We make paddy machinery and sell it through rural dealers. Our growers can no longer find hands for transplanting.
Please design a ride-on rice transplanter with satellite steering, worked by one driver.

1. We expect to sell 300 a year. Factory cost must not exceed 15,000 euros.
2. It plants eight rows, 300 mm apart. Standard hill spacing is 160 to 180 mm at any ground speed. Growers also ask for wider spacings.
3. Nursery mats are 280 x 580 x 30 mm and weigh 6.5 kg wet. Carry at least 20, plus 60 kg of granular fertiliser to be placed beside each row.
4. Plant at 1.5 m/s. Reverse at 0.7 m/s without stopping to change gear.
5. Fields have about 140 mm of mud over a hard pan. Keep 375 mm clear between the wheels, measured from the pan.
6. The planting unit must lift 400 mm over bunds and stay level when the wheels run 7 degrees out. Planting depth must adjust over 35 mm.
7. Fully loaded, it climbs and holds on a 1 in 4 ramp.
8. It goes on a truck bed 4.2 m long and through a shed door 2.7 m high, and weighs at most 1,000 kg empty.
9. One tank lasts six hours at full power.
10. Steering holds a line within 50 mm. If the signal drops, the driver still needs a line to follow.
11. The electrics are 12 V. Deck, steps and seat each bear a 900 N person. The driver sits in shade.
12. One button stops engine and planting and sets the brake, even if the electronics fail.
13. Dealers must be able to change the parts that pick the seedlings in the field, with hand tools.

We saw, bend, laser-cut, fold, weld, machine, paint and assemble. Regular suppliers do castings, forgings, stampings, gears, heat treatment, extrusions, plastics, rubber, springs, composites, hydraulics and electronics.

**Design reasoning**

**What the field asks**

Fully loaded, the machine weighs 886 + 156 (24 mats) + 92 (driver) + 28 (fuel) + 64 (fertiliser) = about 1,230 kg. A 1 in 4 ramp then pulls back with 1,230 x 9.81 x 0.243 = 2.9 kN. At 1.5 m/s and 170 mm spacing, each row needs 8.8 hills a second.

The rows stand 150, 450, 750 and 1,050 mm each side of the middle. The wheels must run between them, so the tracks are 1,220 mm in front and 1,200 mm behind.

**Main choices**

| Question | Options | Decision |
|---|---|---|
| Planting motion | One claw on a crank: 530 rpm. Two arms on a rotating case: 265 rpm | Rotating case, at half the speed |
| Drive | Full hydrostatic: all 15.4 kW passes through oil. Power split: about 4.3 kW does at 1.65 m/s | Power split |
| Axles | Straight front axle with 650 mm wheels: 325 - 104 = 221 mm at best under the case. Drop cases: 424 mm | Drop cases |
| Lift | Single 650 mm arm: tilts the mats 36 degrees over a 400 mm lift. Parallel links: level | Parallel links |

**Speed without gear changes**

A belt turns the pump shaft at 3,200 x 60/70 = 2,743 rpm. It drives a planet carrier through 17:68 teeth, and a hydrostatic motor turns the sun. With the sun at -1,060 rpm the machine does 1.65 m/s. At +2,743 rpm it stands still, and at +4,560 rpm it reverses at 0.79 m/s.

At full power the ring takes 116 N m and the sun a third of that, 39 N m. At 1,060 rpm this is 4.3 kW. The 16 cc motor needs about 153 bar for it.

The planter is geared to the wheels behind this set, so hill spacing doesn't depend on speed. Gears of 43:61 give 169 mm.

The rear final drives are module 3, 17:85, and 32 mm wide at the gear. A slipping wheel takes about 1,250 N m, which puts 1,250/0.1275 = 9.8 kN on the teeth. I estimate 1,270 MPa on the flanks, so this pair is case-hardened. Side clutches free the inner rear wheel in tight turns.

**Picking and planting**

Each of four drive cases serves two rows. A fixed sun, idlers and planets keep the arms from turning over. An eccentric crank nods them by asin(6/14) = 25 degrees each way. Non-circular gears would do the same, but an ordinary hobbing machine can't cut such a sun gear, so the cost aim favours round ones.

A torque limiter slips at 100 N m. If one chain takes all of it, the pull is 100/0.0259 = 3.9 kN, against about 8.9 kN breaking load for 06B chain.

The seedling platform shuttles 280 mm, one mat width, at 14 mm a pick. Belts then feed the mats down about 14 mm. Sixteen mats lie on the platform and eight on shelves beside the bonnet.

**Force needed and force available**

| Axis | Needs | Has |
|---|---|---|
| Wheels, together | 2.93 kN x 0.475 m = 1,390 N m on the ramp, plus mud drag | 46 N m x 96.5 x 0.85 = 3,770 N m |
| Steering | About 125 N m on hard ground (estimate) | 18 N m x 15, less losses: 240 N m |
| Lift, at the top | 290 kg x 9.81 x 0.6 m = 1,710 N m | 17.6 kN x 0.192 m = 3,380 N m |
| Roll | 205 N m from the platform off centre, an estimated 90 N m from an 8 degree tilt | 4.06 kN x 0.109 m = 440 N m |
| Row marker | About 8 N m | 20 N m |

The 290 kg in the lift is an estimated 186 kg planter and 104 kg of mats. The lift cylinder pushes on the middle of a hitch pin. With the links reacting 81 mm out, the pin sees 8.8 kN x 75 mm = 660 N m. At 30 mm diameter that is 250 MPa; at 25 mm it would be 430.

**Materials and processes at 300 a year**

| Pieces | Material | Process and what it asks |
|---|---|---|
| Frame rails, small bars | S355, S235 | Sawn hollow section, laser-cut plate, welded; mostly square cuts |
| Transmission halves | Aluminium A356 | Sand casting, then milling; draft, stock on the faces |
| Front axle arms, knuckles, rear cases | Ductile iron | Sand casting; the axle arms are cored |
| Drive cases, rotary cases, arms | Aluminium A356 | Gravity die casting; draft, cored bosses |
| Most shafts, transmission gears | 42CrMo4 | Turned or hobbed, the internal ring gear shaped; hexagon bar saves keys and splines |
| Final drive pair | 16MnCr5 | Hobbed, case-hardened |
| Idlers and planets of the rotating cases | Sintered steel | Pressed, bores reamed |
| Claws | Stainless 420 | Laser-cut, hardened, ground |
| Planter beam, platform rails | 6063-T6 | Extruded; constant section |
| Lanes, shelves, bonnet | PP | Injection moulded |
| Decks | ASA | Thermoformed; one-sided tools, draft |
| Floats, fuel tank | HDPE | Rotational moulding |
| Tyres | Natural rubber | Vulcanised round the steel ring |

Metal moulds pay for the planting castings because each repeats eight times a machine. One drive case casting, machined one way, makes both halves. The transmission halves are needed only 300 times each, so they stay in sand.

**Bought units, cables and hoses**

Engine, hydrostatic unit, differential, clutches, brake, steering servo, cylinders, satellite receiver and fertiliser meters are bought. The alternator gives 55 A against about 40 A in planting. If every drive peaks at once they draw 90 A, and the battery covers the difference. The rear loom and the roll cylinder's hoses follow the lift links. Eight fertiliser hoses end in openers 30 mm beside the rows.

**Assembly and service**

1. Weld and coat the frame.
2. Bolt on the transmission with its front legs, then the rear axle and wheels.
3. Add steering, engine, take-off and lift.
4. Build the planter on the bench and hitch it.
5. Fit electrics, tank, decks and bonnet, then racks, canopy and applicator.

Each claw sits outside its arm on two M5 bolts. Its slots take up wear.

**Check against the brief**

| Need | Verdict |
|---|---|
| 300 a year, 15,000 euros | Not costed: suppliers' quotes and workshop hours must be added up before release. Shared castings, formed decks and round gears serve it |
| Eight rows, 160 to 180 mm | Eight rows met. 169 mm by the gears; 6 % wheel slip takes it under 160, so to be tested in mud |
| Wider spacings | Missed: the gear pair is inside the closed case. Before release it must move behind a cover of its own, where other pairs can be swapped in; this costs a changed casting |
| 20 mats, 60 kg fertiliser | Mats met: 24. Fertiliser not shown: eight bins of about 8.9 l hold 64 kg when level full, at 0.9 kg/l, but less than 60 kg of anything under 0.84 kg/l, such as urea. Question to the buyer: which fertiliser? For a light one the bins must grow |
| 1.5 and 0.7 m/s | 1.65 and 0.79 m/s by the gears; more than 9 % wheel slip takes planting under 1.5, so to be tested in mud |
| 375 mm clearance | Met across the middle 800 mm: 424 mm. Missed beside the wheels, where the drop cases hang to 211 mm in front and 323 mm behind. The front hubs stand at 325 mm, so no case round them can clear 375. Question to the buyer, to be answered before release: is the middle 800 mm enough? |
| Lift, level, depth | Lift and level met: 500 mm, 8 degrees. Depth to be tested: the floats' pins move 44 mm, but at the shallow end the guides hold the noses about 5 degrees up, so the guides and their windows must first reach about 31 mm lower |
| Ramp | Drive met. Brake met: 250 N m x 12.5 / 0.475 m = 6.6 kN. Stability and front-wheel grip uphill to be tested |
| Truck, door, mass | Truck and door met: about 3.63 m at mid-lift with the sighting pole up, 2.38 m. Mass to be weighed: an estimated 886 kg |
| Six hours | Not shown: 33 l at 4.6 l/h gives 7 h, but that is 250 g/kWh, low for so small a diesel. Six hours allow 5.5 l/h from a brimful tank. The engine maker's full-load figure must settle it; above that the tank must grow |
| 50 mm line | To be tested: the receiver looks through the canopy. Markers score the next pass |
| 12 V, 900 N, shade | 12 V and canopy fitted; deck, step and seat loads to be tested |
| Stop button | Met only with the right stop solenoid, but then even with the processor dead or one relay welded: two drive relays in series cut the supply, and the button breaks each coil directly through a contact of its own. With a single relay, a welded contact could keep the engine running and the brake off. A monitor checks both relays at each start, and the engine won't run if either is welded. All this needs a stop solenoid that shuts off the fuel when it loses current; the parts list doesn't say so yet, and the order must |
| Field change of claws | Met: two outside M5 bolts a claw, turned with an 8 mm spanner |

Weak spots:
- With its markers raised the machine is still about 3.65 m wide, and could strike people or traffic on any road. The side guards alone make 2.8 m. Before release the marker rods must fold to within that width for every road; where they hinge has to be worked out.
- The floats leave the wheel ruts open. Levellers behind the wheels must close them.
- Some of the 30 mm shaft spacers overlap the 27 mm inner rings of the bearings beside them, so rubbing on cages or seals must be checked.

The model still lacks four changes needed before release: the separate cover for the spacing gears, marker rods that fold to within the side guards' width, deeper float guides, and the rut levellers.

design.py (build123d, millimetres) builds the pieces and their assembly, and ends with product, the parts list, where each made piece names the folder of its shop programs. Part 1 of 7:

FILE: design.py
"""Eight-row ride-on rice transplanter. x: to the driver's left, y: rearward from the front axle, z: up from the hard pan."""
from collections import defaultdict
from contextlib import contextmanager
from functools import cache
from itertools import combinations_with_replacement
from math import acos, asin, atan, atan2, comb, cos, degrees, dist, hypot, pi, prod, radians, sin, sqrt, tan

from build123d import *


def polar(r, angle, about=(0, 0)):
    return about[0] + r * cos(radians(angle)), about[1] + r * sin(radians(angle))


def circle_of(r, count, start=0, about=(0, 0)):
    return [polar(r, start + 360 * k / count, about) for k in range(count)]


def both_sides(half):
    """Corners of an outline that is symmetric in x, from those of its +x half."""
    return [*half, *((-x, *rest) for x, *rest in reversed(half) if x)]


def corners_of(x0, x1, y0, y1, r):
    return [(x0, y0, r), (x1, y0, r), (x1, y1, r), (x0, y1, r)]


# Main sizes
FRONT_TRACK, REAR_TRACK, WHEELBASE = 1220, 1200, 1180
FRONT_R, REAR_R = 325, 475
ROWS, ROW_PITCH = 8, 300
MUD = 140  # depth of the puddled soil over the pan
DECK_Z, REAR_DECK_Z = 790, 1020
DRAFT = 2
PRESS, PLAY, JOURNAL = 0.03, 0.06, 20.01  # on diameter: press fits, running fits, a k5 seat for a 20 mm bearing
HEX_PLAY = 0.05  # across the flats of a broached hub
PILOT, PASS = 3.8, 5.5  # holes for 4.8 mm tapping screws
PITCH = {3: 0.5, 4: 0.7, 5: 0.8, 6: 1, 8: 1.25, 10: 1.5, 12: 1.75, 20: 1.5, 22: 1.5}  # ISO 261: coarse, but fine for ports and panel switches
CLEAR = {3: 3.4, 4: 4.5, 5: 5.5, 6: 6.6, 8: 9, 10: 11, 12: 13.5}  # ISO 273 medium
HEX_HEAD = {5: (8, 3.5), 6: (10, 4), 8: (13, 5.3), 10: (16, 6.4), 12: (18, 7.5)}  # ISO 4017: across flats, height
CAP_HEAD = {3: (5.5, 2.5), 4: (7, 3), 5: (8.5, 4), 6: (10, 5), 8: (13, 6)}  # ISO 4762: diameter, key
LOCK_NUT = {5: (4.7, 6.2), 6: (5.2, 7), 8: (6.8, 9.2), 10: (8.4, 11.4), 12: (10.8, 14.4)}  # ISO 7040: heights of the hexagon and of the insert
BEARINGS = {6003: (17, 35, 10, 22.8), 6004: (20, 42, 12, 27), 6805: (25, 37, 7, 28.8), 6007: (35, 62, 14, 44), 6304: (20, 52, 15, 30.4), 6305: (25, 62, 17, 36.6),
            32007: (35, 62, 18, 56), 204: (17, 42, 12, 27), 205: (22, 52, 15, 33.6)}  # ISO 15 and ISO 355: bore, outside, width, inner ring; 204 and 205 have hexagon bores
CONTACT_ANGLES = {32007: 16}
SEATS = {size: (round(outside - 0.02, 2), width) for size, (_, outside, width, _) in BEARINGS.items()}  # N7
SIDES = (-1, 1)
UP, DOWN, LEFT, RIGHT, REAR, FRONT = Vector(0, 0, 1), Vector(0, 0, -1), Vector(1, 0, 0), Vector(-1, 0, 0), Vector(0, 1, 0), Vector(0, -1, 0)

# Materials and finishes
STEEL, FRAME_STEEL, STAINLESS = "mild steel S235", "structural steel S355", "stainless steel 304"
SHAFT_STEEL = "alloy steel 42CrMo4"  # bought quenched and tempered
GEAR_STEEL = "case-hardening steel 16MnCr5"
CAST_ALU, PROFILE_ALU, IRON = "aluminium A356", "aluminium 6063-T6", "ductile iron"
BLACK, WHITE, GREY, ZINC, ALU = "black paint", "white paint", "light grey paint", "zinc steel", "aluminium"
WHITE_PLASTIC, RED_PLASTIC, DARK_PLASTIC, YELLOW_PLASTIC, BLACK_PLASTIC = "#eef0f2 plastic", "#c8203a plastic", "#3d3c48 plastic", "#f2b01e plastic", "black plastic"

# Gears and gear cases. Rims are closed with liquid gasket; the transmission runs in oil, and the other cases are packed with grease
BACKLASH = 0.2
BEVEL_MODULE, BEVEL_BACKLASH = 4, 0.5
MITRE, BEVEL_PINION, CROWN = (16, 16, 14, 46), (14, 35, 20, 82), (35, 14, 20, 42)  # teeth, the mate's teeth, face, apex to back
CASE_WALL, CASE_FLOOR, FLANGE, FLANGE_T = 5, 8, 18, 10
CIRCLIP = {8: (7.6, 0.8), 10: (9.6, 1), 12: (11.5, 1), 16: (15.2, 1), 20: (19, 1.2), 30: (28.6, 1.5), 60: (57, 2)}  # DIN 471: groove, thickness
ROD_SEAL, ARM_SEAL, KINGPIN_SEAL, ROTOR_SEAL, QUILL_SEAL, HUB_SEAL = (8, 12, 3), (20, 26, 4), (20, 35, 7), (25, 32, 4), (25, 52, 7), (45, 62, 8)  # DIN 3760: shaft, outside, width
CASE_DOWEL, DOWEL_TIGHT, DOWEL_FREE = (8, 16), 7.98, 8.02  # ISO 2338, and its reamed holes in the two halves of a case
SPACER_WALL, END_PLAY, COLLAR_W, DISC_T = 2, 0.4, 10, 0.7
SPACERS, SPACER_PLAY = {25: (21, 57, 196), 30: (3, 4, 12, 14, 48, 80, 334)}, 0.3  # the gaps that each size of tube is cut for
CHAIN_PITCH, SPROCKET_TEETH, CHAIN_W = 9.525, 17, 5.7  # ISO 606 06B
SPROCKET_R = CHAIN_PITCH / 2 / sin(pi / SPROCKET_TEETH)

# Frame. Hollow sections are (width, height, wall)
RAIL, LIGHT, STOUT, BEARER, POST = (40, 80, 5), (30, 30, 2), (30, 30, 3), (40, 40, 4), (40, 60, 4)
RAIL_X, RAIL_Y, RAIL_TOP = 340, (-760, 1170), DECK_Z - 34
RAIL_UNDER, RAIL_MID, RAIL_IN, VALVE_BOLTS = RAIL_TOP - RAIL[1], RAIL_TOP - RAIL[1] / 2, RAIL_X - RAIL[0] / 2, (320, 400)
CROSS_Y, DECK_BAR_Y, STEP_BAR_Y, TANK_BAR_Y, REAR_BAR_Y = (-740, 950, 1130), (-720, -310), (-80, 180), (560, 740), (470, 840)
JOIST_Y, NOSE_JOIST_X, REAR_JOIST_X, TENSIONER_Y = -200, (-440, -340, 340, 440, 540), (-580, -480, -380, 380, 480, 580), -335
FOOTWELL_Y = (15, 95, 250)  # joists right across, under the driver's feet
DECK_BAR, STEP_BAR, DECK_SCREWS, STEP_SCREWS = 1190, 2000, (-400, 400), (-980, -680, 680, 980)
RACK_X, RACK_Y, RACK_TUBE, SOCKET, SOCKET_BOLTS = 661, (-700, -310), (32, 2.6), (38, 2.5, 150), (45, 115)
CRADLE_Z, ENGINE_CRADLES, MOUNT_X, STEER_Y, STEER_BOLT_X = 520, (-640, -440), 170, -235, 70
CRADLE = ([(-RAIL_IN, RAIL_UNDER + 40), (-RAIL_IN, CRADLE_Z), (RAIL_IN, CRADLE_Z), (RAIL_IN, RAIL_UNDER + 40)], 6, 70)
AXLE_PLATE_T, AXLE_BOLTS, GUSSET_T, GUSSET_LAP = 12, 52, 6, (120, 55)
FRONT_AXLE_Z, FRONT_PAD, REAR_TUBE = 560, 46, (60, 60, 4)
FINAL_MODULE, FINAL_TEETH, FINAL_FACES, REAR_SHAFT_Z = 3, (17, 85), (36.6, 32), 520
FINAL_CENTRES = FINAL_MODULE * sum(FINAL_TEETH) / 2
REAR_SHAFT = (WHEELBASE - sqrt(FINAL_CENTRES ** 2 - (REAR_SHAFT_Z - REAR_R) ** 2), REAR_SHAFT_Z)
FRONT_POST_H, REAR_POST_H = RAIL_UNDER - FRONT_AXLE_Z - FRONT_PAD - AXLE_PLATE_T, RAIL_UNDER - REAR_SHAFT_Z - REAR_TUBE[1] / 2 - 2 * AXLE_PLATE_T
TOWER_X, PLATE_T, TOWER_PINS = 97, 8, [(1220, 750), (1220, 1000)]
BATTERY, BATTERY_AT = (128, 238, 200), (-566, -465, 610)
BATTERY_TRAY = ([(RACK_Y[0] + 20, RAIL_UNDER - 5), (RACK_Y[0] + 20, BATTERY_AT[2] - 3), (RACK_Y[1] - 20, BATTERY_AT[2] - 3), (RACK_Y[1] - 20, RAIL_UNDER - 5)], 3, 130)
BUMPER = ([(x, y, RAIL_UNDER - 16) for x, y in ((-270, -722), (-270, -850), (270, -850), (270, -722))], *RACK_TUBE, 70)
HOPPER_POST_Y, HOPPER_Z, SEAT_BOLT_X, STRAP_X, BLOCK_BOLTS = 1030, 1235, 150, 315, 38

# Transmission: shaft centres are (y, z); tooth counts. One range and one hill pitch are drawn
MODULE, RANGE_TEETH, AXLE_TEETH, PITCH_TEETH = 2.5, (17, 52), (17, 58), (43, 61)
PLANETARY_MODULE, INPUT_TEETH, PLANET_TEETH = 2, (17, 68), 18
RING_TEETH = 3 * PLANET_TEETH
DIFF = (0, FRONT_AXLE_Z)
COUNTER = (MODULE * sum(AXLE_TEETH) / 2, FRONT_AXLE_Z)
MAIN = polar(MODULE * sum(RANGE_TEETH) / 2, 90, COUNTER)
INPUT = polar(PLANETARY_MODULE * sum(INPUT_TEETH) / 2, 165, MAIN)
OUTPUT = (COUNTER[0] + sqrt((MODULE * RANGE_TEETH[1]) ** 2 - (FRONT_AXLE_Z - REAR_SHAFT_Z) ** 2), REAR_SHAFT_Z)
PTO = polar(MODULE * sum(PITCH_TEETH) / 2, 90, OUTPUT)
CASE_ROOM = [(*DIFF, 86), (*OUTPUT, 77), (*PTO, 88), (*INPUT, 46)]
CASE_RIM, CASE_HALF, CASE_SEAT, FLATS, CASE_RIBS = 60, 130, 106, 22, ((190, 240), (278,), (82,), (130,))
CASE_SCREWS = [polar(r + 11.5, a, (y, z)) for (y, z, r), angles in zip(CASE_ROOM, ((165, 215, 262), (255, 300), (60, 105), (105, 160))) for a in angles]
HST_BOLTS, PUMP_BOLTS, FLANGE_BOLTS = [(58, 700), (150, 640), (100, 597)], circle_of(36, 2, 20, INPUT), 50
RANGE_X, AXLE_GEAR_X, PITCH_X, PLANET_X, CARRIER_X, BRAKE_X = -102, -75, -70, 73, 90, 72  # right-hand faces
CASE_DOWELS = [polar(r + 11.5, a, (y, z)) for (y, z, r), a in zip(CASE_ROOM[::2], (178, 94))]
UNIT_SPIGOT, PUMP_FLATS, PILOT_BEARING = (36, 5), 17, (12, 16, 10)  # the spigots centre the hydrostatic unit and the gear pump
BRAKE_POSTS, MITRE_FACE, HUB_SCREW = 42, 24.8, 18
BRAKE_SCREWS = circle_of(BRAKE_POSTS, 4, 45) + circle_of(BRAKE_POSTS, 2)  # four anchor the brake, and two shut its release bores
LOW_PORT, HIGH_PORT, LEAD_PORT, PORT_L = (140, 490), (262, 608), (212, 588), 14  # M20 x 1.5: suction and drain, filler and return, the brake's lead
PORTS = {-1: (LOW_PORT, HIGH_PORT), 1: (LOW_PORT, HIGH_PORT, LEAD_PORT)}
# The pump turns at 2743 rpm and the carrier at 686, and ring = (4 x carrier - sun) / 3. The 28 cc pump drives the 16 cc motor and the sun at up to 4560 rpm either way.
# Sun at -1060: 1.65 m/s forward. At +2743: standstill, whatever the engine's speed. At +4560: 0.79 m/s in reverse. The open bypass valve frees the sun, as a main clutch
CARRIER_SHARE = 0.54  # of the ring's speed, at top planting speed
QUILL, QUILL_SPIGOTS, QUILL_BOLTS, QUILL_PIN = 96, (62, 24), circle_of(46, 4, 45), 118
QUILL_JOURNAL, QUILL_HEX, JOINT_D, JOINT_HALF, JOINT_SOCKET, JOINT_SLIP = 25.01, QUILL + 4, 45, 62, 40, 8
JOINT_PIN = QUILL_HEX + JOINT_HALF - QUILL_PIN
JOINT_Y = (OUTPUT[0] + MITRE[3] + QUILL_HEX + JOINT_HALF, REAR_SHAFT[0] - BEVEL_PINION[3] - QUILL_HEX - JOINT_HALF)
REAR_FACE = OUTPUT[0] + MITRE[3] + QUILL_SPIGOTS[0]
# Axles: w runs outboard from the kingpin, or from as far inside the rear wheel
WHEEL_W, LID_W, GEAR_W, HUB_W, LOCK_DROP = 110, 44, 6, 100, 74
KINGPIN_X, FINAL_X = FRONT_TRACK / 2 - WHEEL_W, REAR_TRACK / 2 - WHEEL_W
KNUCKLE_R, KNUCKLE_TOP, BUSH = 96, 142, (60, 66, 56.5)
AXLE_END, AXLE_UNDER = CASE_HALF - KINGPIN_X, FRONT_R + KNUCKLE_TOP + 3 - FRONT_AXLE_Z
AXLE_LINE, AXLE_CORE = [(AXLE_END, 32), (-85, 32), (-56, 56), (LID_W, 56)], [(AXLE_END, 26), (-80, 26), (-50, 48.5), (LID_W, 48.5)]
KNUCKLE_BOLTS = [polar(KNUCKLE_R + 11, a) for a in (50, 130, 190, 245, 295, 350)]
KINGPIN_L = FRONT_AXLE_Z - MITRE[3] - FRONT_R - BEVEL_PINION[3]
FINAL_R, FINAL_DEPTH, FINAL_BOSS, PINION_CAP = 134, 48, 64, 62
FINAL_ROOM, FINAL_WINDOWS = [(0, 0, FINAL_R), (FINAL_CENTRES, 0, 60)], (25, circle_of(56, 8) + circle_of(94, 16, 11.25))
FINAL_BOLTS = [*(polar(FINAL_R + 11, a) for a in (70, 125, 180, 235, 290)), *(polar(71, a, (FINAL_CENTRES, 0)) for a in (-55, 55))]
FINAL_DOWELS, KNUCKLE_DOWELS = [polar(FINAL_R + 11, a) for a in (97, 263)], [polar(KNUCKLE_R + 11, a) for a in (20, 160)]
HUB_SPIGOT, HUB_SHIM, SIDE_CLUTCH_L, SIDE_SOCKET = 74, 0.5, 85, 36
CENTRE_R, CENTRE_RIM, CENTRE_HALF = 77, 56, 78
CENTRE_SCREWS, CAP_SEAT = [polar(CENTRE_R + 11, s * a) for s in SIDES for a in (27, 81, 135)], 100
# Steering
STEER_ARM, PITMAN_PIN, STEER_Z, STEER_RATIO, COLUMN_FOOT, COLUMN_TILT, COLUMN_L = (22, -130), (30, 125), 445, 15, 700, 10, 680
ROD_BALL = (22, 16)  # ISO 12240-4 size 12: ball, width
STEER_LOCK = 42  # at the pitman arm; the outer wheel then stands at 41
# Wheels: the ring's radius, the rubber's width and height, spokes, lugs a side
RING, SPOKE, SPOKE_FROM = (32, 5), (25, 4), 38
FRONT_WHEEL, REAR_WHEEL = (266, 74, 70, 3, 14), (422, 48, 56, 5, 15)
TYRE_SECTION = [(0.2, -0.5), (0.4, -0.36), (0.5, -0.14), (0.5, 0.14), (0.38, 0.38), (0.15, 0.5)]  # shares of the rubber's width and height
PADDLES, PADDLE = 10, (52, 150, 14)
# Engine and belt
CRANK, BELT_X, PULLEYS = (-540, 690), 278, (60, 70)
IDLER, BELT_HALF = (-410, 748, 30), 14.2

# Lift and roll; points are (y, z)
LIFT, LINK, LINK_X, LINK_BUSH = 500, (30, 50, 3), 81, (30.05, 35)
HITCH_PINS = [(y + 600, z - LIFT / 2) for y, z in TOWER_PINS]
LINK_PIN = 30  # the lift cylinder pushes on the middle of the upper hitch pin: 250 MPa at the relief valve's pressure
LINK_L, HITCH_X, EYE_HALF = dist(TOWER_PINS[0], HITCH_PINS[0]), 57, 13
LIFT_ANGLE = 2 * degrees(asin(LIFT / 2 / LINK_L))
LIFT_RAM, ROLL_RAM = (40, 25, LINK_PIN), (25, 16, 12)  # piston, rod, pin
LIFT_SPANS = [dist(TOWER_PINS[0], (HITCH_PINS[1][0], HITCH_PINS[1][1] + up)) for up in (0, LIFT)]
ROLL, ROLL_Z, ROLL_RAM_Y, ROLL_PINS = 8, 410.8, 1985, [(110, 60), (250, -65)]  # the pins are (x, z) from the roll axis
ROLL_SPANS = [dist(ROLL_PINS[0], polar(hypot(*ROLL_PINS[1]), degrees(atan2(*ROLL_PINS[1][::-1])) + a)) for a in (ROLL, -ROLL)]
HOUSING_Y, HOUSING_H, HOUSING_BOLTS = (1882, 1998), 90, [(y, z) for y in (1905, 1975) for z in (-30, 30)]
BEAM, BEAM_WEBS, BEAM_AT, BEAM_HALF = (60, 60, 4), (6, 8), (2060, 285), 1175
BEAM_FRONT, BEAM_TOP = BEAM_AT[0] - BEAM[0] / 2, BEAM_AT[1] + BEAM[1] / 2
SPINDLE_Y, CENTRE_PLATE_T, CENTRE_BOLTS = HOUSING_Y[0] - 9, 10, [(x, z) for x in (-98, 98) for z in (-16, 16)]
FEED_SHAFT = (2087, ROLL_Z)
CARDAN_ENDS, YOKE_PIN, TAKE_OFF_PIN = [(1200, PTO[1]), (1800, ROLL_Z)], 40, 1085
CARDAN_L, CARDAN_SLIP, CLUTCH_PIN, CLUTCH_FLANGE, BLOCK_FOOT = dist(*CARDAN_ENDS), 40, 258, 5, 3.8

# Planting drive cases
ROTARY = (2450, MUD + 145)
DRIVE_CENTRES, DRIVE_HALF = 30 * CHAIN_PITCH, 24
LINE_SHAFT, LINE_FLATS = (ROTARY[0] - DRIVE_CENTRES, ROTARY[1]), 17
DRIVE_X = [(2 * k + 1 - ROWS / 2) * ROW_PITCH for k in range(ROWS // 2)]
DRIVE_ROOM = [(0, 0, 33), (DRIVE_CENTRES, 0, 33)]
DRIVE_LUGS = [(-22, 34), (140, 40), (280, 40)]
DRIVE_FOOT, DRIVE_BOLTS, DRIVE_BOSS = 360, (17, 11), 48
DRIVE_SEAT = 16  # the bearings' inner faces, from the case's middle
# Rotary case; the rim is at ROTOR_RIM from the drive case's middle
ROTOR_MODULE, SUN_TEETH, IDLER_TEETH, ROTOR_GEAR_W, ROTOR_BACKLASH = 2, 23, 22, 10, 0.05
IDLER_R = ROTOR_MODULE * (SUN_TEETH + IDLER_TEETH) / 2
ECCENTRIC, CRANK_R, CRANK_ANGLE, CRANK_SLOT = 6, 14, 90 + 7 * 360 / SUN_TEETH, 6.04  # round gears and an eccentric crank nod the arms as eccentric gears do
ARM_R = 2 * IDLER_R + ECCENTRIC
ROTOR_RIM, ROTOR_DEPTH, ROTOR_FLOOR, ROTOR_ANGLE = 100, 27, 7, 125
ROTOR_ROOM = [(-93, 0, 30), (93, 0, 30)]
ROTOR_LUGS = [(x, y) for x in (-62, 62) for y in (-35, 35)]
COVER_T, COVER_BOSS, COTTER, SLEEVE_BOSS, SLEEVE_PIN = 6, 26, 16, 18, 12
# Planting arm; x along the claw, z = 0 on the row, the lid at z = ARM_LID
ARM_ROOM = [(0, 0, 21), (22, 52, 11), (-30, 53, 11)]
ARM_LUGS = [(0, -26), (31.5, 26), (-36, 23)]
ARM_LID, ARM_DEPTH, ARM_FLOOR, ARM_BOSS, ARM_TO_SLOT = 8, 28, 7, 11, 239.5
ARM_NOSE, ARM_TAIL, ROD_Y, CLAW_Y, CLAW_TIP, CLAW_SCREWS, CLAW_SET = 62, -50, 54, 70, 138, (42, 55), 2
CAM_LOW, CAM_HIGH, CAM_T, CAM_Z = 12, 18.5, 5, -11
LEVER_PIVOT, LEVER_FOOT, ROD_PIN = (-15, 25.5), polar(CAM_HIGH + 3.02, 83.5), -21
ROD_TAIL, ROD_TIP, SPRING_SEAT = -27, 122, -72
PUSH_ROD = [(8, ROD_TIP - 3), (6, ROD_TIP)]
SUN_FLATS, CAM_SEAT, CAM_FLATS, CAP_PITCH = 22, 19, 17, 1  # flats time the sun gear and the cam; the spring cap is M12 x 1
ARM_SHAFT, ARM_FLATS, ARM_HUB, ARM_HUB_Z, SLEEVE_D, SLEEVE_BORE, SLEEVE_BUSH = 14, 12, 22, CAM_Z + CAM_T + END_PLAY, 20, 14.5, (16, 20)

# Input case and shuttle
INPUT_ROOM, INPUT_RIM, INPUT_FLOOR, INPUT_SEAT, INPUT_LID = [(*FEED_SHAFT, 41), (*LINE_SHAFT, 36)], MITRE[3], -82, -64, 15
INPUT_LUGS = [polar(48, 75, FEED_SHAFT), polar(48, 25, FEED_SHAFT), polar(43, 0, LINE_SHAFT), polar(43, 205, LINE_SHAFT)]
SHUTTLE, SHUTTLE_LEAD, NUT_X, NUT_FLATS = 140, 28, 309.3, 36
FORK_T, YOKE_AT = 8, (208, -68)  # the yoke's tubes tie the fork to the ribs on both sides of it
# Platform: u runs up the slope from the gates' lip, n out of the lanes. One size of pick is drawn, 14 by 14
GATE, SLOPE, GATE_HALF, GATE_NOTCH = (2264, 363), 54, 1360, (22, 22)
ROW_X = [(k + 0.5 - ROWS / 2) * ROW_PITCH for k in range(ROWS)]
DIVIDER_X = [(k - ROWS / 2) * ROW_PITCH for k in range(ROWS + 1)]
LANE_U, LANE_T, DIVIDER_H, PLATFORM_HALF = (29, 1020), 3, 42, ROWS * ROW_PITCH / 2 + 12
SLIDE_U, SLIDE, TOP_U, RIB_BOLTS = (44.5, 760), (32, 25), 1002, (180, 620)
ROLLER_U, ROLLER_N, DRUM_R, BELT_W, BELT_OFF, ROLLER_FLATS = (100, 480), -24, 22, 76, 68, 14
RIB_WEB = 12
RIB = ([(10, -LANE_T), (-RIB_WEB, -LANE_T), (-RIB_WEB, -46)], 1.5)
EXTENSION, EXTENSION_TILT, EXTENSION_SCREWS = (286, 245), 18.5, (100, 18)
# The mat retainer's cross bars stand above the plants, and its rods comb between them just over the soil
RETAINER_BAR, RETAINER_N, RETAINER_X, ROD_N = (12, 1.5), 160, (-70, 0, 70), 41
STAY = ([(-10, DIVIDER_H), (20, DIVIDER_H), (20, RETAINER_N + 8)], 3, 14)
BAR_U = [u + STAY[0][1][0] + RETAINER_BAR[0] / 2 for u in RIB_BOLTS]
RETAINER = ([(u, n, 0) for u, n in ((BAR_U[0], RETAINER_N - 6), (BAR_U[0], 130), (70, ROD_N), (560, ROD_N), (BAR_U[1], 110), (BAR_U[1], RETAINER_N - 6))], 5, 0, 15)
FEED_X, FEED_REACH, FEED_ANGLE, FEED_STOP, FEED_ANCHOR, RIB_HOLES, BUSH_PLAY = -320, 50, 35, 34, (215, -85), [(195, -30), (220, -30)], 2.5
FEED_TIMING = 210  # from a corner of the feed shaft to the cams' lobes: they sweep the lever in the last 50 degrees before each end of the stroke
PLATFORM_POST, POST_X, POST_N, POST_U, SHOE_BOLTS = (30, 50, 2), 619, -115, (105, 800), (-16, 16)
GATE_WALLS, LINER_T, LINER_L, LINER_SCREWS = (23, 64), 2.5, 200, (-50, 50)
LINER_CORNER = (SLIDE_U[0] - SLIDE[0] / 2 - 0.1, -LANE_T - SLIDE[1] - 0.1)
GATE_BRACKET_X, GATE_BOLT_N, SENSOR_X = (-978, -222, 222, 978), -39, 440
GATE_BRACKET_T, HOSE_Y, HOSE_X = 6, 1872, [x + (30 if x > 0 else -30) for x in ROW_X]
HOSE_RAIL, OPENER, FURROW = (40, 20, 2), (30, 2), 50  # the furrow's depth under the mud
OPENER_TOP = BEAM_TOP - BEAM[1] - GATE_BRACKET_T - HOSE_RAIL[1]
MAT, TUFTS, TUFT_H = (280, 580, 30), (35, 48, 8, 12), 95
# Floats; the plan is measured from the pivot pin
PIPE, PIPE_AT, FLOAT_PIN, FLOAT_NOSE_PIN, FLOAT_TOP = (27, 2.5), (2130, 215), (2310, 215), (1960, 275), MUD + 42
NOSE_BUSH = (10, 1.9, 4)
LUG_Z = FLOAT_TOP + 1.5  # on the heads of the rivet nuts
FLOAT_PLAN = both_sides([(150, -405, 70), (200, -300, 90), (200, -135, 30), (58, -95, 40), (58, 320, 30)])
FLOAT_HALVES, FLOAT_EDGE, FLOAT_WALL, FLOAT_PITCH, FLOAT_SIDE, FLOAT_SCREWS = (28, 14), 10, 3, 6.2, 38, (-20, 15)
DEPTH_RANGE, DEPTH_CLAMP, HANGER_BOLTS, GUIDE_BOLT, GUIDE_Z = (-10, 4), (70, 10), [(2115, 262), (2115, 290)], 64, 300
# Guards and markers; a lowered marker's points are outward, upward and along its pivot
GUARD, GUARD_BOLTS = ([(1040, 0, 0), (1400, 0, 0), (1400, 310, 0), (1290, 310, 0)], 22, 3, 55), (1060, 1130)
MUD_SHIELD, SHIELD_BOLTS = ([(BEAM_FRONT, BEAM_TOP - 50), (BEAM_FRONT, BEAM_TOP + 2), (1790, 700)], 2, 290), (520, 720)
MARKER_AT, MARKER_TILT, MARKER_SWING, MARKER_BOLTS, MOTOR_SCREWS = (1130, 1760, 450), 22, 82, 25, circle_of(26, 3, 90)
MARKER_R, MARKER_SPOKES, MARKER_TUBE = 140, 6, (16, 1.5, 48)
MARKER_LINE, MARKER_DEPTH, MARKER_TRAIL, MARKER_AXLE = ROWS * ROW_PITCH, 50, 360, (-84, 11)
MARKER_DROP = (MARKER_AT[2] + MARKER_TRAIL * sin(radians(MARKER_TILT)) - (MUD - MARKER_DEPTH + MARKER_R)) / cos(radians(MARKER_TILT))
MARKER_ROD = [*((*polar(r, 3), 0) for r in (12.1, 960)), (1020, -180, 215), (1140, -180, 215), *((MARKER_LINE - MARKER_AT[0] + x, -MARKER_DROP, MARKER_TRAIL) for x in MARKER_AXLE)]

# Bonnet, from the deck up. A level: height at y = 0, tilt of its plane, corners of the +x half from the nose to the tail
BONNET_LEVELS = [
    (-20, 0, [(0, -828), (95, -818), (232, -761), (302, -630), (322, -290), (276, -60), (0, -6)]),
    (105, 0, [(0, -872), (92, -860), (248, -785), (298, -630), (318, -290), (272, -60), (0, -12)]),
    (270, 3, [(0, -828), (122, -803), (238, -724), (286, -590), (308, -290), (260, -68), (0, -22)]),
    (412, 7.5, [(0, -782), (128, -757), (222, -670), (268, -550), (294, -290), (246, -78), (0, -34)]),
    (495, 11, [(0, -750), (118, -730), (188, -640), (228, -520), (256, -290), (214, -92), (0, -50)]),
    (537, 13, [(0, -732), (106, -718), (146, -620), (172, -500), (196, -290), (170, -112), (0, -76)]),
]
COWL_LEVELS = [  # from the bonnet's top
    (-6, 0, [(0, -750), (98, -738), (138, -636), (165, -512), (184, -345), (0, -314)]),
    (104, 0, [(0, -600), (86, -588), (120, -526), (148, -448), (164, -349), (0, -322)]),
    (200, 0, [(0, -425), (56, -420), (80, -402), (92, -380), (94, -354), (0, -334)]),
]
BONNET_SEAM, FACET_CROWN, SKIN, COWL_SCREWS = -300, 0.008, 3.5, [(-50, -685), (50, -685)]
LAMP = [(132, 226, 7), (222, 262, 30), (246, 352, 10), (205, 344, 30)]  # seen from the front
VENTS = [[(-590, 205, 12), (-335, 225, 12), (-320, 315, 20), (-510, 300, 90)], [(-560, 68, 12), (-420, 68, 12), (-345, 198, 8), (-590, 178, 12)]]  # seen from the side
SLIT = [(152, -640, 2), (240, -325, 6), (208, -325, 6)]  # beside the cowl, seen from above
PANEL_CLIP, CLIP_PLACES, CLIP_HOLES = ([(-26, 0), (0, 0), polar(34, 91.8)], 1.5, 20), ((3, 0.04), (3, 0.8), (4, 0.6)), (-17, 22)
SCREEN, SCREEN_AT, SCREEN_SCREWS = ([(-22, 0), (0, 0), (0, 316)], 1, 274), (262, -464, 3.5), (-110, 110)
# Decks
DECK_HALF, DECK_SKIRT, DECK_EDGE, DECK_KNEE, DECK_WALL, DECK_SEAM = 640, 110, 24, 34, 4, 270
DECK_PLAN = both_sides([(0, -895, 60), (390, -872, 60), (DECK_HALF, -785, 50), (DECK_HALF, 400, 40)])
GRID, GRID_AT = (26, 58, 5), [(585 - 36 * i, -262 + 79 * j) for i in range(5) for j in range(7 if i < 3 else 6 - i)]
TOW_X, ENGINE_BAY = 394, (-234, 234, -700, -88, 30)
FLOOR_MAT, MAT_T = [(338, -330), (418, -330), (418, -125), (494, -30), (494, 262), (338, 262)], 3
RISER, REAR_EDGE, REAR_TILT = [(DECK_SEAM + 1, DECK_Z), (420, REAR_DECK_Z)], 852, 18
RISER_PAD = [(335, 45, 8), (480, 45, 8), (505, 170, 60), (598, 250, 2), (400, 200, 60), (335, 150, 30)]
REAR_GRID = [(580 - 33 * i, 540 + 85 * j) for i in range(6) for j in range(3)]
TANK, TANK_HALF, TANK_X, TANK_Y = corners_of(-292, 292, -165, 165, 45), 97, 70, 650
FILLER, FILLER_HOLE, FILLER_NECK = (230, 40), 46, 40  # the cap stands above the deck, beside the seat
STEP_X, STEP_Y, TREAD_Z = (645, 1015), (-110, 210), 600
SIDE_STEP = ([(STEP_Y[0], DECK_Z - 44), (STEP_Y[0], DECK_Z - 4), (STEP_Y[1], DECK_Z - 4), (STEP_Y[1], DECK_Z - 44)], 4, STEP_X[1] - STEP_X[0])
STIRRUP = ([(STEP_Y[1] + 4, DECK_Z - 14), (STEP_Y[1] + 4, TREAD_Z), (STEP_Y[0] - 4, TREAD_Z), (STEP_Y[0] - 4, DECK_Z - 14)], 6, 70)
TANK_STRAP = (both_sides([(STRAP_X + 10, 0), (TANK[1][0] + 0.05, 0), (TANK[1][0] + 0.05, 2 * TANK_HALF)])[::-1], 1.5, 25)
# Racks and canopy
RACK_TOP, SHELF_Z, SHELF_AT, SHELF_SCREW_X = 1780, [1175 + 175 * k for k in range(4)], (850, -460), 159
SHELF, SHELF_H, SHELF_STOP, SHELF_SLOT, SHELF_SLOTS, SMALL = corners_of(-170, 170, -320, 320, 14), 26, (80, 52), (17, 78), (35, 108, 8, 5), (20, 20, 1.5)
RACK_FRAME = ([(0, y, z) for y, z in ((RACK_Y[0], RAIL_UNDER), (RACK_Y[0], RACK_TOP), (RACK_Y[1], RACK_TOP), (RACK_Y[1], RAIL_UNDER))], *RACK_TUBE, 72)
COPE = 13  # from a tube's axis to the end of what is coped to it
RACK_GUARD = ([(-16, 214), (229, 214), (229, -214), (-16, -214)], 1.5, 115)
GUARD_HOLES = [(190, -35), (190, 35), (140, 35)]
HOOP_Y, HOOP_TOP, SPAR_X, CANOPY_Y, CANOPY_HALF, VALANCE = -410, 2350, 450, -115, (655, 885), 110
HOOP = ([(x, 0, z) for x, z in both_sides([(RACK_X, RACK_TOP + 16), (RACK_X, 2030), (618, HOOP_TOP - 16)])], *RACK_TUBE, 110)
CANOPY = corners_of(-CANOPY_HALF[0], CANOPY_HALF[0], -CANOPY_HALF[1], CANOPY_HALF[1], 78)
CANOPY_BOW = ([(x, y, 0) for x, y in both_sides([(CANOPY_HALF[0] - 17.6, 0.05), (CANOPY_HALF[0] - 17.6, CANOPY_HALF[1] - 17.6)])], 19, 1.2, 60)
CANOPY_SCREWS = [(x, CANOPY_BOW[0][1][1]) for x in (-540, 0, 540)]
MIRROR_STALK = ([(23 - RACK_X, RACK_Y[0], 1590), (23 - RACK_X, RACK_Y[0], 1690), (-585, -730, 1770), (-568, -795, 2135), (-568, -735, 2135)], 14, 0, 28)
POINTER, POINTER_Z, POINTER_X, DROPPER = (16, 2), 875, 1400, 600
FOLD, FOLD_OFF, FOLD_TAIL, LUG_T = 90, (RACK_TUBE[0] + POINTER[0]) / 2, 38, 6  # pointers and pole pivot beside a frame tube, which stops them at both ends
POLE_Y, POLE_Z = BUMPER[0][1][1] - FOLD_OFF, BUMPER[0][1][2] - FOLD_OFF
POLE = ([(0, POLE_Y, POLE_Z + 12), (0, POLE_Y, 720), (0, -930, 880), (0, -930, 1620)], 10, 0, 40)
HANDRAIL = ([(0, y, z) for y, z in ((450, RAIL_UNDER), (450, 1430), (850, 1430), (850, 1090), (620, 800), (620, RAIL_UNDER))], 27, 2.6, 70)
# Fertiliser applicator
REAR_RAIL = ([(x, REAR_BAR_Y[1] + 31, z) for x, z in both_sides([(578, REAR_DECK_Z - 36), (578, 1228)])], *RACK_TUBE, 64)
BIN_X, BIN_Y, BIN, BIN_H = [222 * (k + 0.5 - ROWS / 2) for k in range(ROWS)], 1150, corners_of(-110, 110, -150, 150, 36), 220
BIN_WALL, FUNNEL_H, FUNNEL_FOOT = 2.5, 115, corners_of(-24, 24, -38, 38, 12)
HOPPER_SHELF = ([(1000, HOPPER_Z - 40), (1000, HOPPER_Z - 1.5), (1280, HOPPER_Z - 1.5), (1280, HOPPER_Z - 40)], 1.5, 1900)
HOPPER_LID, METER_Z, METER_SCREWS, METER_MOTOR_X = corners_of(-930, 930, -165, 165, 30), HOPPER_Z - 50, (-28, 28), -890
WEB_X, WEB_T, CATCH_AT, LID_Z = 444, 3, (915, 70), HOPPER_Z + BIN_H - 31.9
DUCT, DUCT_AT, DUCT_HALF = (60, 1.5), (HOPPER_POST_Y + 50, 1120), 950

# Controls and electrics
KEY_AT, STOP_AT, DISPLAY_AT, LEVER_AT, PEDALS, CONTROL_SWING = (-135, -262), (135, -262), (0, -255), (130, -165), [(-366, -150), (-470, -35)], 20
PAD_FACING = (0, *polar(1, 60))  # the pedals stand side by side, the brake outboard and higher, and their pads face the driver
BOARD, BOARD_HOLES, CONTROL_BOX, BOARD_Z = (130, 76, 2.4), [(x, y) for x in (-60, 60) for y in (-33, 33)], (160, 100, 44), 18
SUPPLY_TERMINAL, COIL_TERMINALS = (-59, -10), [-48.5 + 11.5 * k for k in range(9)]


# ---------------------------------------------------------------- Shared features

pieces = {}


def title(make):
    return make.__name__.removeprefix("make_").replace("_", " ").capitalize()


def made(material, finish, **words):
    """Lists a piece that the shop makes."""
    def listed(make):
        pieces[title(make)] = {"folder": make.__name__.removeprefix("make_"), "material": material, "finish": finish, **words}
        return cache(make)
    return listed


def bought(name, finish, grams, material="steel", **words):
    """Lists a part or unit that is sold as such."""
    def listed(make):
        pieces[title(make)] = {"bought": name, "material": material, "finish": finish, "grams": grams, **words}
        return cache(make)
    return listed


def thread(d, start, along, length, male=False, pitch=0):
    return {"male": male, "d": d, "pitch": pitch or PITCH[d], "from": list(start), "to": list(Vector(start) + Vector(along) * length)}


def spot(origin, z_dir=UP, x_dir=None):
    """A place with its z along z_dir; its x lies across the machine, or rearward where z does."""
    z_dir = Vector(z_dir).normalized()
    x_dir = Vector(x_dir) if x_dir is not None else REAR if abs(z_dir.X) > 0.9 else LEFT
    return Location(Plane(origin, x_dir - z_dir * x_dir.dot(z_dir), z_dir))


def outline(corners, r=0):
    """A sketch through corners (x, y) or (x, y, radius)."""
    if sum(a[0] * b[1] - b[0] * a[1] for a, b in zip(corners, [*corners[1:], corners[0]])) < 0:
        corners = corners[::-1]
    with BuildSketch() as sketch:
        Polygon(*[tuple(c[:2]) for c in corners], align=None)
        for x, y, *own in corners:
            if radius := own[0] if own else r:
                fillet(sketch.vertices().sort_by_distance((x, y, 0))[0], radius)
    return sketch.sketch


def oblong(x0, x1, y0, y1, r=0):
    return outline([(x0, y0), (x1, y0), (x1, y1), (x0, y1)], r)


def belt_line(circles, grow=0):
    """A sketch bounded by a string laid anticlockwise round circles (x, y, radius); one with a negative radius presses on it from outside."""
    circles = [(x, y, r + grow) for x, y, r in circles]
    with BuildSketch() as sketch:
        if len(circles) == 1:
            with Locations(circles[0][:2]):
                Circle(circles[0][2])
        else:
            pairs = list(zip(circles, [*circles[1:], circles[0]]))
            out = [degrees(atan2(b[1] - a[1], b[0] - a[0]) - acos((a[2] - b[2]) / dist(a[:2], b[:2]))) for a, b in pairs]
            with BuildLine():
                for k, (a, b) in enumerate(pairs):
                    ThreePointArc(*[polar(a[2], out[k - 1] + (out[k] - out[k - 1]) % (360 if a[2] > 0 else -360) * f, a) for f in (0, 0.5, 1)])
                    Line(polar(a[2], out[k], a), polar(b[2], out[k], b))
            make_face()
    return sketch.sketch


def disc(d, x=0, y=0):
    return belt_line([(x, y, d / 2)])


def hexagon(flats):
    return outline(circle_of(flats / sqrt(3), 6))


def pad(sketch, z0, z1, taper=0, plane=Plane.XY, mode=Mode.ADD):
    """Extrudes a sketch, or several, from z0 to z1 above a plane, narrowing by taper."""
    faces = [face for one in (sketch if isinstance(sketch, list) else [sketch]) for face in one.faces()]
    extrude([plane.offset(z0) * (face if z1 > z0 else -face) for face in faces], abs(z1 - z0), taper=taper, mode=mode)


def pocket(sketch, z0, z1, taper=0, plane=Plane.XY):
    pad(sketch, z0, z1, taper, plane, Mode.SUBTRACT)


def peg(start, along, d, length, taper=0, mode=Mode.ADD):
    """A round boss from start, narrowing by taper."""
    plane = Plane(spot(start, along))
    add(Solid.make_cone(d / 2, d / 2 - length * tan(radians(taper)), length, plane) if taper else Solid.make_cylinder(d / 2, length, plane), mode=mode)


def bore(start, along, d, depth, lead=0):
    """A hole from start, with a lead-in chamfer if asked."""
    peg(start, along, d, depth, mode=Mode.SUBTRACT)
    if lead:
        peg(start, along, d + 2 * lead, lead, 45, Mode.SUBTRACT)


def tap(start, along, d, depth):
    """A blind thread, with the tap drill two pitches deeper."""
    bore(start, along, d, depth)
    bore(start, along, d - PITCH[d], depth + 2 * PITCH[d])


def plate(sketch, thickness, holes=()):
    """A flat piece on z = 0 with holes (x, y, diameter)."""
    with BuildPart() as flat:
        pad(sketch, 0, thickness)
        if holes:
            pocket([disc(d, x, y) for x, y, d in holes], 0, thickness)
    return flat.part


def box_tube(w, h, wall, length):
    """Hollow section along z from 0."""
    with BuildPart() as tube:
        with BuildSketch():
            RectangleRounded(w, h, 2 * wall)
            RectangleRounded(w - 2 * wall, h - 2 * wall, wall, mode=Mode.SUBTRACT)
        extrude(amount=length)
    return tube.part


def round_tube(d, wall, length):
    return plate(disc(d), length, [(0, 0, d - 2 * wall)] if wall else [])


def turned(steps, start=0, hole=0, edge=0.5):
    """A round piece along z from steps (diameter, z where it ends), chamfered at both ends."""
    line, z = [], start
    for d, end in steps:
        line += [(d / 2, z), (d / 2, end)]
        z = end
    if edge:
        line = [(line[0][0] - edge, start), (line[0][0], start + edge), *line[1:-1], (line[-1][0], z - edge), (line[-1][0] - edge, z)]
    with BuildPart() as piece:
        revolve(Plane.XZ * outline([(hole / 2, start), *line, (hole / 2, z)]), Axis.Z)
    return piece.part


def bent(points, d, wall, radius):
    """Tube, or rod if it has no wall, through corner points."""
    with BuildPart() as tube:
        with BuildLine() as path:
            here = Vector(points[0])
            for a, b, c in zip(*[map(Vector, points[k:]) for k in range(3)]):
                into, out = (b - a).normalized(), (c - b).normalized()
                back = radius * tan(radians(into.get_angle(out)) / 2)
                Line(here, b - into * back)
                TangentArc(b - into * back, here := b + out * back, tangent=into)
            Line(here, points[-1])
        with BuildSketch(Plane(spot(points[0], Vector(points[1]) - Vector(points[0])))):
            Circle(d / 2)
            if wall:
                Circle(d / 2 - wall, mode=Mode.SUBTRACT)
        sweep(path=path.wire())
    return tube.part


def beside(line, by):
    """A polyline moved to its left, each corner with the way that it turns (1 left, -1 right, 0 at the ends)."""
    heads = [atan2(b[1] - a[1], b[0] - a[0]) for a, b in zip(line, line[1:])]
    turns = [(v - u + pi) % (2 * pi) - pi for u, v in zip([heads[0], *heads], [*heads, heads[-1]])]
    return [(*polar(by / cos(t / 2), degrees(u + t / 2) + 90, p), (t > 0) - (t < 0)) for p, u, t in zip(line, [heads[0], *heads], turns)]


def strip(line, t, r):
    """Section of sheet that lies to the left of a polyline, with inside radius r."""
    near = [(x, y, {1: r + t, -1: r, 0: 0}[way]) for x, y, way in beside(line, 0)]
    far = [(x, y, {1: r, -1: r + t, 0: 0}[way]) for x, y, way in beside(line, t)]
    return outline(near + far[::-1])


def folded(line, t, width):
    """A bracket folded along a polyline in xy, centred on z = 0, with an inside radius of 1.5 thicknesses."""
    with BuildPart() as bracket:
        extrude(strip(line, t, 1.5 * t), width / 2, both=True)
    return bracket.part


def inset(corners, by):
    """Anticlockwise corners (x, y, radius) moved inward."""
    ring = beside([corners[-1], *corners, corners[0]], by)[1:-1]
    return [(x, y, max(c[2] - way * by, 0.5)) for (x, y, way), c in zip(ring, corners)]


def pillow(corners, height, edge, wall=0, draft=4, below=0):
    """A drafted block with a rounded top edge, standing on z = 0; with wall, the room inside it."""
    with BuildPart() as block:
        pad(outline(inset(corners, wall - below * tan(radians(draft)))), -below, height - wall, draft)
        fillet(block.faces().sort_by(Axis.Z)[-1].edges(), edge - wall)
    return block.part


def tray(corners, height, edge, wall, draft=4):
    """A shell that is open downward."""
    with BuildPart() as shell:
        add(pillow(corners, height, edge, 0, draft))
        add(pillow(corners, height, edge, wall, draft, 1), mode=Mode.SUBTRACT)
    return shell.part


def flank(module, teeth, r, backlash):
    """Half the angle that an involute tooth takes up at radius r."""
    involute = lambda a: tan(a) - a
    base = module * teeth / 2 * cos(radians(20))
    return degrees((pi / 2 - backlash / module) / teeth + involute(radians(20)) - involute(acos(min(base / r, 1))))


def toothed(module, teeth, backlash=BACKLASH, addendum=1, dedendum=1.25):
    """Outline of a spur gear with a tooth on +x."""
    pitch = module * teeth / 2
    root, tip = pitch - dedendum * module, pitch + addendum * module
    foot = max(root, pitch * cos(radians(20)))
    point = lambda k, side, r: polar(r, 360 * k / teeth + side * flank(module, teeth, r, backlash))
    edges = []
    for k in range(teeth):
        for side in SIDES:
            edges.append(Edge.make_three_point_arc(*(point(k, side, r) for r in (foot, 0.6 * foot + 0.4 * tip, tip))))
            if foot > root:
                edges.append(Edge.make_line(point(k, side, root), point(k, side, foot)))
        edges += [Edge.make_line(point(k, -1, tip), point(k, 1, tip)), Edge.make_line(point(k, 1, root), point(k + 1, -1, root))]
    face = Face(Wire(edges))
    return Sketch([face if face.normal_at().Z > 0 else -face])


def spur(module, teeth, width, hole=0, flats=0, backlash=BACKLASH):
    """A spur gear on z = 0, with a round bore or a broached hexagon."""
    with BuildPart() as gear:
        pad(toothed(module, teeth, backlash), 0, width)
        pocket(hexagon(flats + HEX_PLAY) if flats else disc(hole), 0, width)
    return gear.part


def bevel(teeth, mate, face, back, flats):
    """A straight bevel gear with its apex at the origin, its back at z = back and a tooth on +x."""
    cone, m = atan(teeth / mate), BEVEL_MODULE
    reach, virtual = m * teeth / 2 / sin(cone), teeth / cos(cone)
    on_cone = lambda along, h: (along * (sin(cone) + h / reach * cos(cone)), along * (cos(cone) - h / reach * sin(cone)))

    def gap(along):
        side = [(*on_cone(along, h * m), 180 / teeth - flank(m, virtual, m * (virtual / 2 + h), BEVEL_BACKLASH) / cos(cone)) for h in (-1.1, -0.4, 0.25, 1)]
        return Wire.make_polygon([(*polar(r, 180 / teeth + s * a), z) for s in SIDES for r, z, a in side[::s]])

    toe, heel = on_cone(reach - face, -1.4 * m), on_cone(reach, -1.7 * m)
    hub = min(heel[0] - 1, flats / 2 + 6)
    with BuildPart() as gear:
        revolve(Plane.XZ * outline([(0, toe[1]), toe, on_cone(reach - face, 0.85 * m), on_cone(reach, 0.85 * m), heel, (hub, heel[1] + 2), (hub, back), (0, back)]), Axis.Z)
        cutter = Solid.make_loft([gap(reach - face - 2), gap(reach + 2)], ruled=True)
        add([cutter.rotate(Axis.Z, 360 * k / teeth) for k in range(teeth)], mode=Mode.SUBTRACT)
        pocket(hexagon(flats), 0, back)
    return gear.part


def tub(room, depth, wall=CASE_WALL, floor=CASE_FLOOR, flange=FLANGE):
    """Half a cast gear case round the circles of its room: the rim lies on z = 0 and the floor's outside at z = depth."""
    way = 1 if depth > 0 else -1
    with BuildPart() as case:
        pad(belt_line(room, wall), 0, depth, DRAFT)
        fillet(case.faces().sort_by(Axis.Z)[-1 if way > 0 else 0].edges(), wall)
        if flange:
            pad(belt_line(room, flange), 0, way * FLANGE_T, DRAFT)
        pocket(belt_line(room), 0, depth - way * floor, DRAFT)
    return case.part


def boss(x, y, d, z0, z1, cored=0):
    """A drafted boss from z0 to z1, cored to that diameter at its top."""
    way = UP if z1 > z0 else DOWN
    peg((x, y, z0), way, d, abs(z1 - z0), DRAFT)
    if cored:
        peg((x, y, z1), -way, cored, abs(z1 - z0) - 3, 2 * DRAFT, Mode.SUBTRACT)


# ---------------------------------------------------------------- Standard parts


@cache
def make_bolt(d, length):
    with BuildPart() as bolt:
        pad(hexagon(HEX_HEAD[d][0]), 0, HEX_HEAD[d][1])
        peg((0, 0, 0), DOWN, d, length)
    return bolt.part


@cache
def make_screw(d, length):
    with BuildPart() as screw:
        add(turned([(d, 0), (CAP_HEAD[d][0], d)], -length, edge=0))
        pocket(hexagon(CAP_HEAD[d][1]), d / 2, d)
    return screw.part


@cache
def make_tapping_screw(d, length):
    with BuildPart() as screw:
        peg((0, 0, 0), UP, 2 * d - 0.1, 0.7 * d, 20)
        peg((0, 0, 0), DOWN, d, length)
    return screw.part


@cache
def make_nut(d):
    with BuildPart() as nut:
        pad(hexagon(HEX_HEAD[d][0]), 0, LOCK_NUT[d][0])
        peg((0, 0, 0), UP, 0.88 * HEX_HEAD[d][0], LOCK_NUT[d][1])
        bore((0, 0, 0), UP, d, LOCK_NUT[d][1])
    return nut.part


@cache
def make_set_screw(d, length):
    with BuildPart() as screw:
        add(turned([(d, 0)], -length, edge=0.6))
        pocket(hexagon(d / 2), 0, -0.6 * d)
    return screw.part


@bought("disc spring DIN 2093 A, 12.5 x 6.2 x 0.7, 660 N", "stainless steel", 0.5, "stainless spring steel")
def make_disc_spring():
    with BuildPart() as spring:
        revolve(Plane.XZ * outline([(3.1, 0.1), (6.25, 0), (6.25, DISC_T), (3.1, DISC_T + 0.1)]), Axis.Z)
    return spring.part


@cache
def make_shaft_seal(d, outside, width):
    """Its sprung lip and dust lip are drawn as they sit on the shaft, open toward +z."""
    section = [(1, 0), (1, 1), (0.8, 1), (0.8, 0.25), (0.35, 0.25), (0.35, 0.9), (0, 0.75), (0, 0.65), (0.15, 0.3), (0, 0.1), (0, 0)]
    with BuildPart() as seal:
        revolve(Plane.XZ * outline([((d + (outside - d) * out) / 2, width * along) for out, along in section]), Axis.Z)
    return seal.part


@cache
def make_clamp_collar(flats):
    return plate(disc(flats + 19) - hexagon(flats) - oblong(0, flats + 10, -0.6, 0.6), COLLAR_W)


@cache
def make_spacer(d, gap):
    return round_tube(d, SPACER_WALL, gap - SPACER_PLAY)


@cache
def make_washer(d):
    return plate(disc(3 * d), d / 4, [(0, 0, d + 0.4)])


@cache
def make_bonded_seal(d):
    return plate(disc(d + 6), 1, [(0, 0, d + 0.7)])


@cache
def make_dowel(d, length):
    return turned([(d, length)], edge=0.3)


@cache
def make_stud(d, length):
    return turned([(d, 0), (d + 4, 2)], -length, edge=0.3)


@cache
def make_pin(d, grip):
    groove, thick = CIRCLIP[d]
    return turned([(d - PLAY, -grip - thick - 0.4), (groove, -grip - 0.3), (d - PLAY, 0), (d + 6, 4)], -grip - thick - 4)


@cache
def make_circlip(d):
    groove, thick = CIRCLIP[d]
    with BuildPart() as clip:
        add(plate(disc(1.08 * d + 2), thick, [(0, 0, groove)]))
        pocket(oblong(0, d, -1, 1), 0, thick)
    return clip.part


@cache
def make_inner_ring(size):
    d, _, width, _ = BEARINGS[size]
    with BuildPart() as inner:
        add(race(size))
        pocket(hexagon(d) if size < 1000 else disc(d), 0, width)
    return inner.part


def race(size, play=0):
    """The room inside a bearing's outer ring; a tapered bearing's narrows from z = 0."""
    _, _, width, ring = BEARINGS[size]
    with BuildPart() as room:
        peg((0, 0, 0), UP, ring + play, width, CONTACT_ANGLES.get(size, 0))
    return room.part


@cache
def make_outer_ring(size):
    _, outside, width, _ = BEARINGS[size]
    with BuildPart() as outer:
        peg((0, 0, 0), UP, outside, width)
        add(race(size, 0.2), mode=Mode.SUBTRACT)
    return outer.part


def sprocket(hole, hub):
    with BuildPart() as wheel:
        Cylinder(SPROCKET_R + 3, CHAIN_W - 0.4)
        with PolarLocations(SPROCKET_R + 1, SPROCKET_TEETH):
            Cylinder(4.2, CHAIN_W, mode=Mode.SUBTRACT)
        Cylinder(13, hub)
        pocket(hole, -hub, hub)
    return wheel.part


def chain(centres):
    wheels = [(0, 0, SPROCKET_R), (centres, 0, SPROCKET_R)]
    with BuildPart() as loop:
        pad(belt_line(wheels, 4.5), -CHAIN_W, CHAIN_W)
        pocket(belt_line(wheels, -4), -CHAIN_W, CHAIN_W)
        pocket(belt_line(wheels, 3.1), -CHAIN_W / 2, CHAIN_W / 2)
    return loop.part

def ram_barrel(piston, rod, pin, length):
    """A hydraulic cylinder's barrel along x from its eye, whose pin lies along z."""
    with BuildPart() as barrel:
        pad(belt_line([(0, 0, pin), (1.5 * pin, 0, 0.7 * pin)]), -rod / 2, rod / 2)
        peg((1.4 * pin, 0, 0), LEFT, piston + 10, length - 1.4 * pin)
        for x in (1.4 * pin + 25, length - 35):
            peg((x, 0, 0), REAR, 20, piston / 2 + 16)
        bore((1.4 * pin + 18, 0, 0), LEFT, piston, length - 1.4 * pin - 43)
        bore((length, 0, 0), RIGHT, rod + 0.1, 26)
        for x in (1.4 * pin + 25, length - 35):
            bore((x, 0, 0), REAR, 11, piston)
        bore((0, 0, -rod), UP, pin + 0.1, 2 * rod)
    return barrel.part


def ram_rod(piston, rod, pin, length):
    """Its rod and piston, along -x from the eye."""
    with BuildPart() as ram:
        Cylinder(pin, rod)
        peg((-0.7 * pin, 0, 0), RIGHT, rod - 0.02, length - 0.7 * pin)
        peg((-length, 0, 0), LEFT, piston - 0.1, 25)
        bore((0, 0, -rod), UP, pin + 0.1, 2 * rod)
    return ram.part


# ---------------------------------------------------------------- Frame


def cross_bar(section, length, pilots=(), through=(), size=8):
    """A hollow section along z, centred, with pilot holes for tapping screws in its top wall and bolt holes right through."""
    with BuildPart() as bar:
        add(Pos(0, 0, -length / 2) * box_tube(*section, length))
        for z in pilots:
            bore((0, section[1] / 2, z), FRONT, PILOT, section[2])
        for z in through:
            bore((0, section[1] / 2, z), FRONT, CLEAR[size], section[1])
    return bar.part


def bracket(sizes, *holes):
    """A folded strip with holes (mouth, way in, diameter)."""
    with BuildPart() as piece:
        add(folded(*sizes))
        for mouth, along, d in holes:
            bore(mouth, along, d, sizes[1])
    return piece.part


def pierced(shape, *holes):
    """A piece with cross holes (middle, way, diameter, length)."""
    with BuildPart() as piece:
        add(shape)
        add([Solid.make_cylinder(d / 2, length, Plane(spot(Vector(middle) - Vector(along) * length / 2, along))) for middle, along, d, length in holes], mode=Mode.SUBTRACT)
    return piece.part


@made(FRAME_STEEL, BLACK)
def make_frame_rail():
    return pierced(box_tube(*RAIL, RAIL_Y[1] - RAIL_Y[0]), *(((0, 0, y - RAIL_Y[0]), LEFT, CLEAR[8], RAIL[0]) for y in (TENSIONER_Y, *VALVE_BOLTS)))


@made(FRAME_STEEL, BLACK)
def make_cross_member():
    return cross_bar(RAIL, 2 * RAIL_IN, through=(-BLOCK_BOLTS, BLOCK_BOLTS))


@made(STEEL, BLACK)
def make_deck_bar():
    """The seat's screws pass its lower wall and bear on the upper."""
    return pierced(cross_bar(LIGHT, DECK_BAR, DECK_SCREWS, (-SEAT_BOLT_X, SEAT_BOLT_X)), *(((0, -LIGHT[1] / 2, s * SEAT_BOLT_X), REAR, 15, 3 * LIGHT[2]) for s in SIDES))


@made(FRAME_STEEL, BLACK)
def make_step_bar():
    return cross_bar(STOUT, STEP_BAR, through=DECK_SCREWS + STEP_SCREWS, size=5)


@made(STEEL, BLACK)
def make_tank_bar():
    return cross_bar(LIGHT, 2 * (TANK_X + STRAP_X + 20), (TANK_X - STRAP_X, TANK_X + STRAP_X))


@cache
def make_joist(length):
    return box_tube(*LIGHT, length)


@made(STEEL, BLACK)
def make_cradle_beam():
    return cross_bar(BEARER, 2 * RAIL_IN - 32)


@made(STEEL, BLACK)
def make_deck_post():
    return box_tube(*LIGHT, REAR_DECK_Z - DECK_Z)


@made(STEEL, BLACK)
def make_rack_bearer():
    return box_tube(*BEARER, RACK_X + 30 - RAIL_IN)


@made(STEEL, WHITE)
def make_rack_socket():
    return pierced(round_tube(*SOCKET), *(((0, 0, z), REAR, CLEAR[8], 40) for z in SOCKET_BOLTS))


@made(STEEL, BLACK)
def make_cradle():
    return bracket(CRADLE, ((0, CRADLE_Z, 0), REAR, 32), *(((s * x, CRADLE_Z, 0), REAR, CLEAR[8]) for s in SIDES for x in (MOUNT_X, STEER_BOLT_X)))


@made(FRAME_STEEL, BLACK)
def make_axle_plate():
    return plate(oblong(-70, 70, -35, 35, 10), AXLE_PLATE_T, [(s * AXLE_BOLTS, 0, CLEAR[12]) for s in SIDES])


@made(FRAME_STEEL, BLACK)
def make_front_axle_post():
    return box_tube(*POST, FRONT_POST_H)


@made(FRAME_STEEL, BLACK)
def make_rear_axle_post():
    return box_tube(*POST, REAR_POST_H)


def axle_gusset(drop):
    """Ties an axle's plate and post to the side of the rail."""
    half, lap = GUSSET_LAP[0] / 2, GUSSET_LAP[1]
    return plate(outline(both_sides([(POST[1] / 2, -drop), (POST[1] / 2, 14 - drop, 10), (half, 0, 10), (half, lap, 12)])), GUSSET_T)


@made(FRAME_STEEL, BLACK)
def make_front_axle_gusset():
    return axle_gusset(FRONT_POST_H)


@made(FRAME_STEEL, BLACK)
def make_rear_axle_gusset():
    return axle_gusset(REAR_POST_H)


@made(STEEL, BLACK)
def make_tower_plate():
    (y, low), (_, high) = TOWER_PINS
    front, back = CROSS_Y[1] - 15, CROSS_Y[2] + RAIL[0] / 2
    shape = outline([(front, RAIL_TOP), (back, RAIL_TOP), (back, low - 40), (y + 35, low - 40, 30), (y + 35, high + 32, 30), (y - 35, high + 32, 30), (front, RAIL_TOP + 30, 10)])
    return plate(shape - outline([(front + 70, RAIL_TOP + 40), (y - 45, RAIL_TOP + 40), (y - 45, high - 40)], 15), PLATE_T, [(*p, LINK_PIN + 0.3) for p in TOWER_PINS])


@made(STEEL, BLACK)
def make_ram_cheek():
    """Carries the lower tower pin beside the cylinder's eye."""
    back = CROSS_Y[2] + RAIL[0] / 2
    shape = belt_line([(*TOWER_PINS[0], LINK_PIN), (back, RAIL_TOP - 22, 46)]) - oblong(back - 60, back, RAIL_UNDER, RAIL_TOP)
    return plate(shape, PLATE_T, [(*TOWER_PINS[0], LINK_PIN + 0.3)])


@made(STEEL, BLACK)
def make_battery_tray():
    return bracket(BATTERY_TRAY, *(((BATTERY_AT[1] - BATTERY[1] / 2 - 22, BATTERY_AT[2] - 3, z), REAR, CLEAR[6]) for z in (-12, 12)))


@made(STEEL, BLACK)
def make_bumper():
    return bent(*BUMPER)


@bought("ribbed plug for 32 x 2.6 tube", BLACK_PLASTIC, 5, "LDPE")
def make_rail_plug():
    return turned([(RACK_TUBE[0] - 2 * RACK_TUBE[1] + PRESS, 0), (RACK_TUBE[0] - 0.4, 4)], -12)


# ---------------------------------------------------------------- Transmission


def case_bearing(centre):
    """The bearing of the shaft at centre, and its outside diameter."""
    size = {DIFF: 6007, MAIN: 6304, INPUT: 204}.get(centre, 6004)
    return size, BEARINGS[size][1]
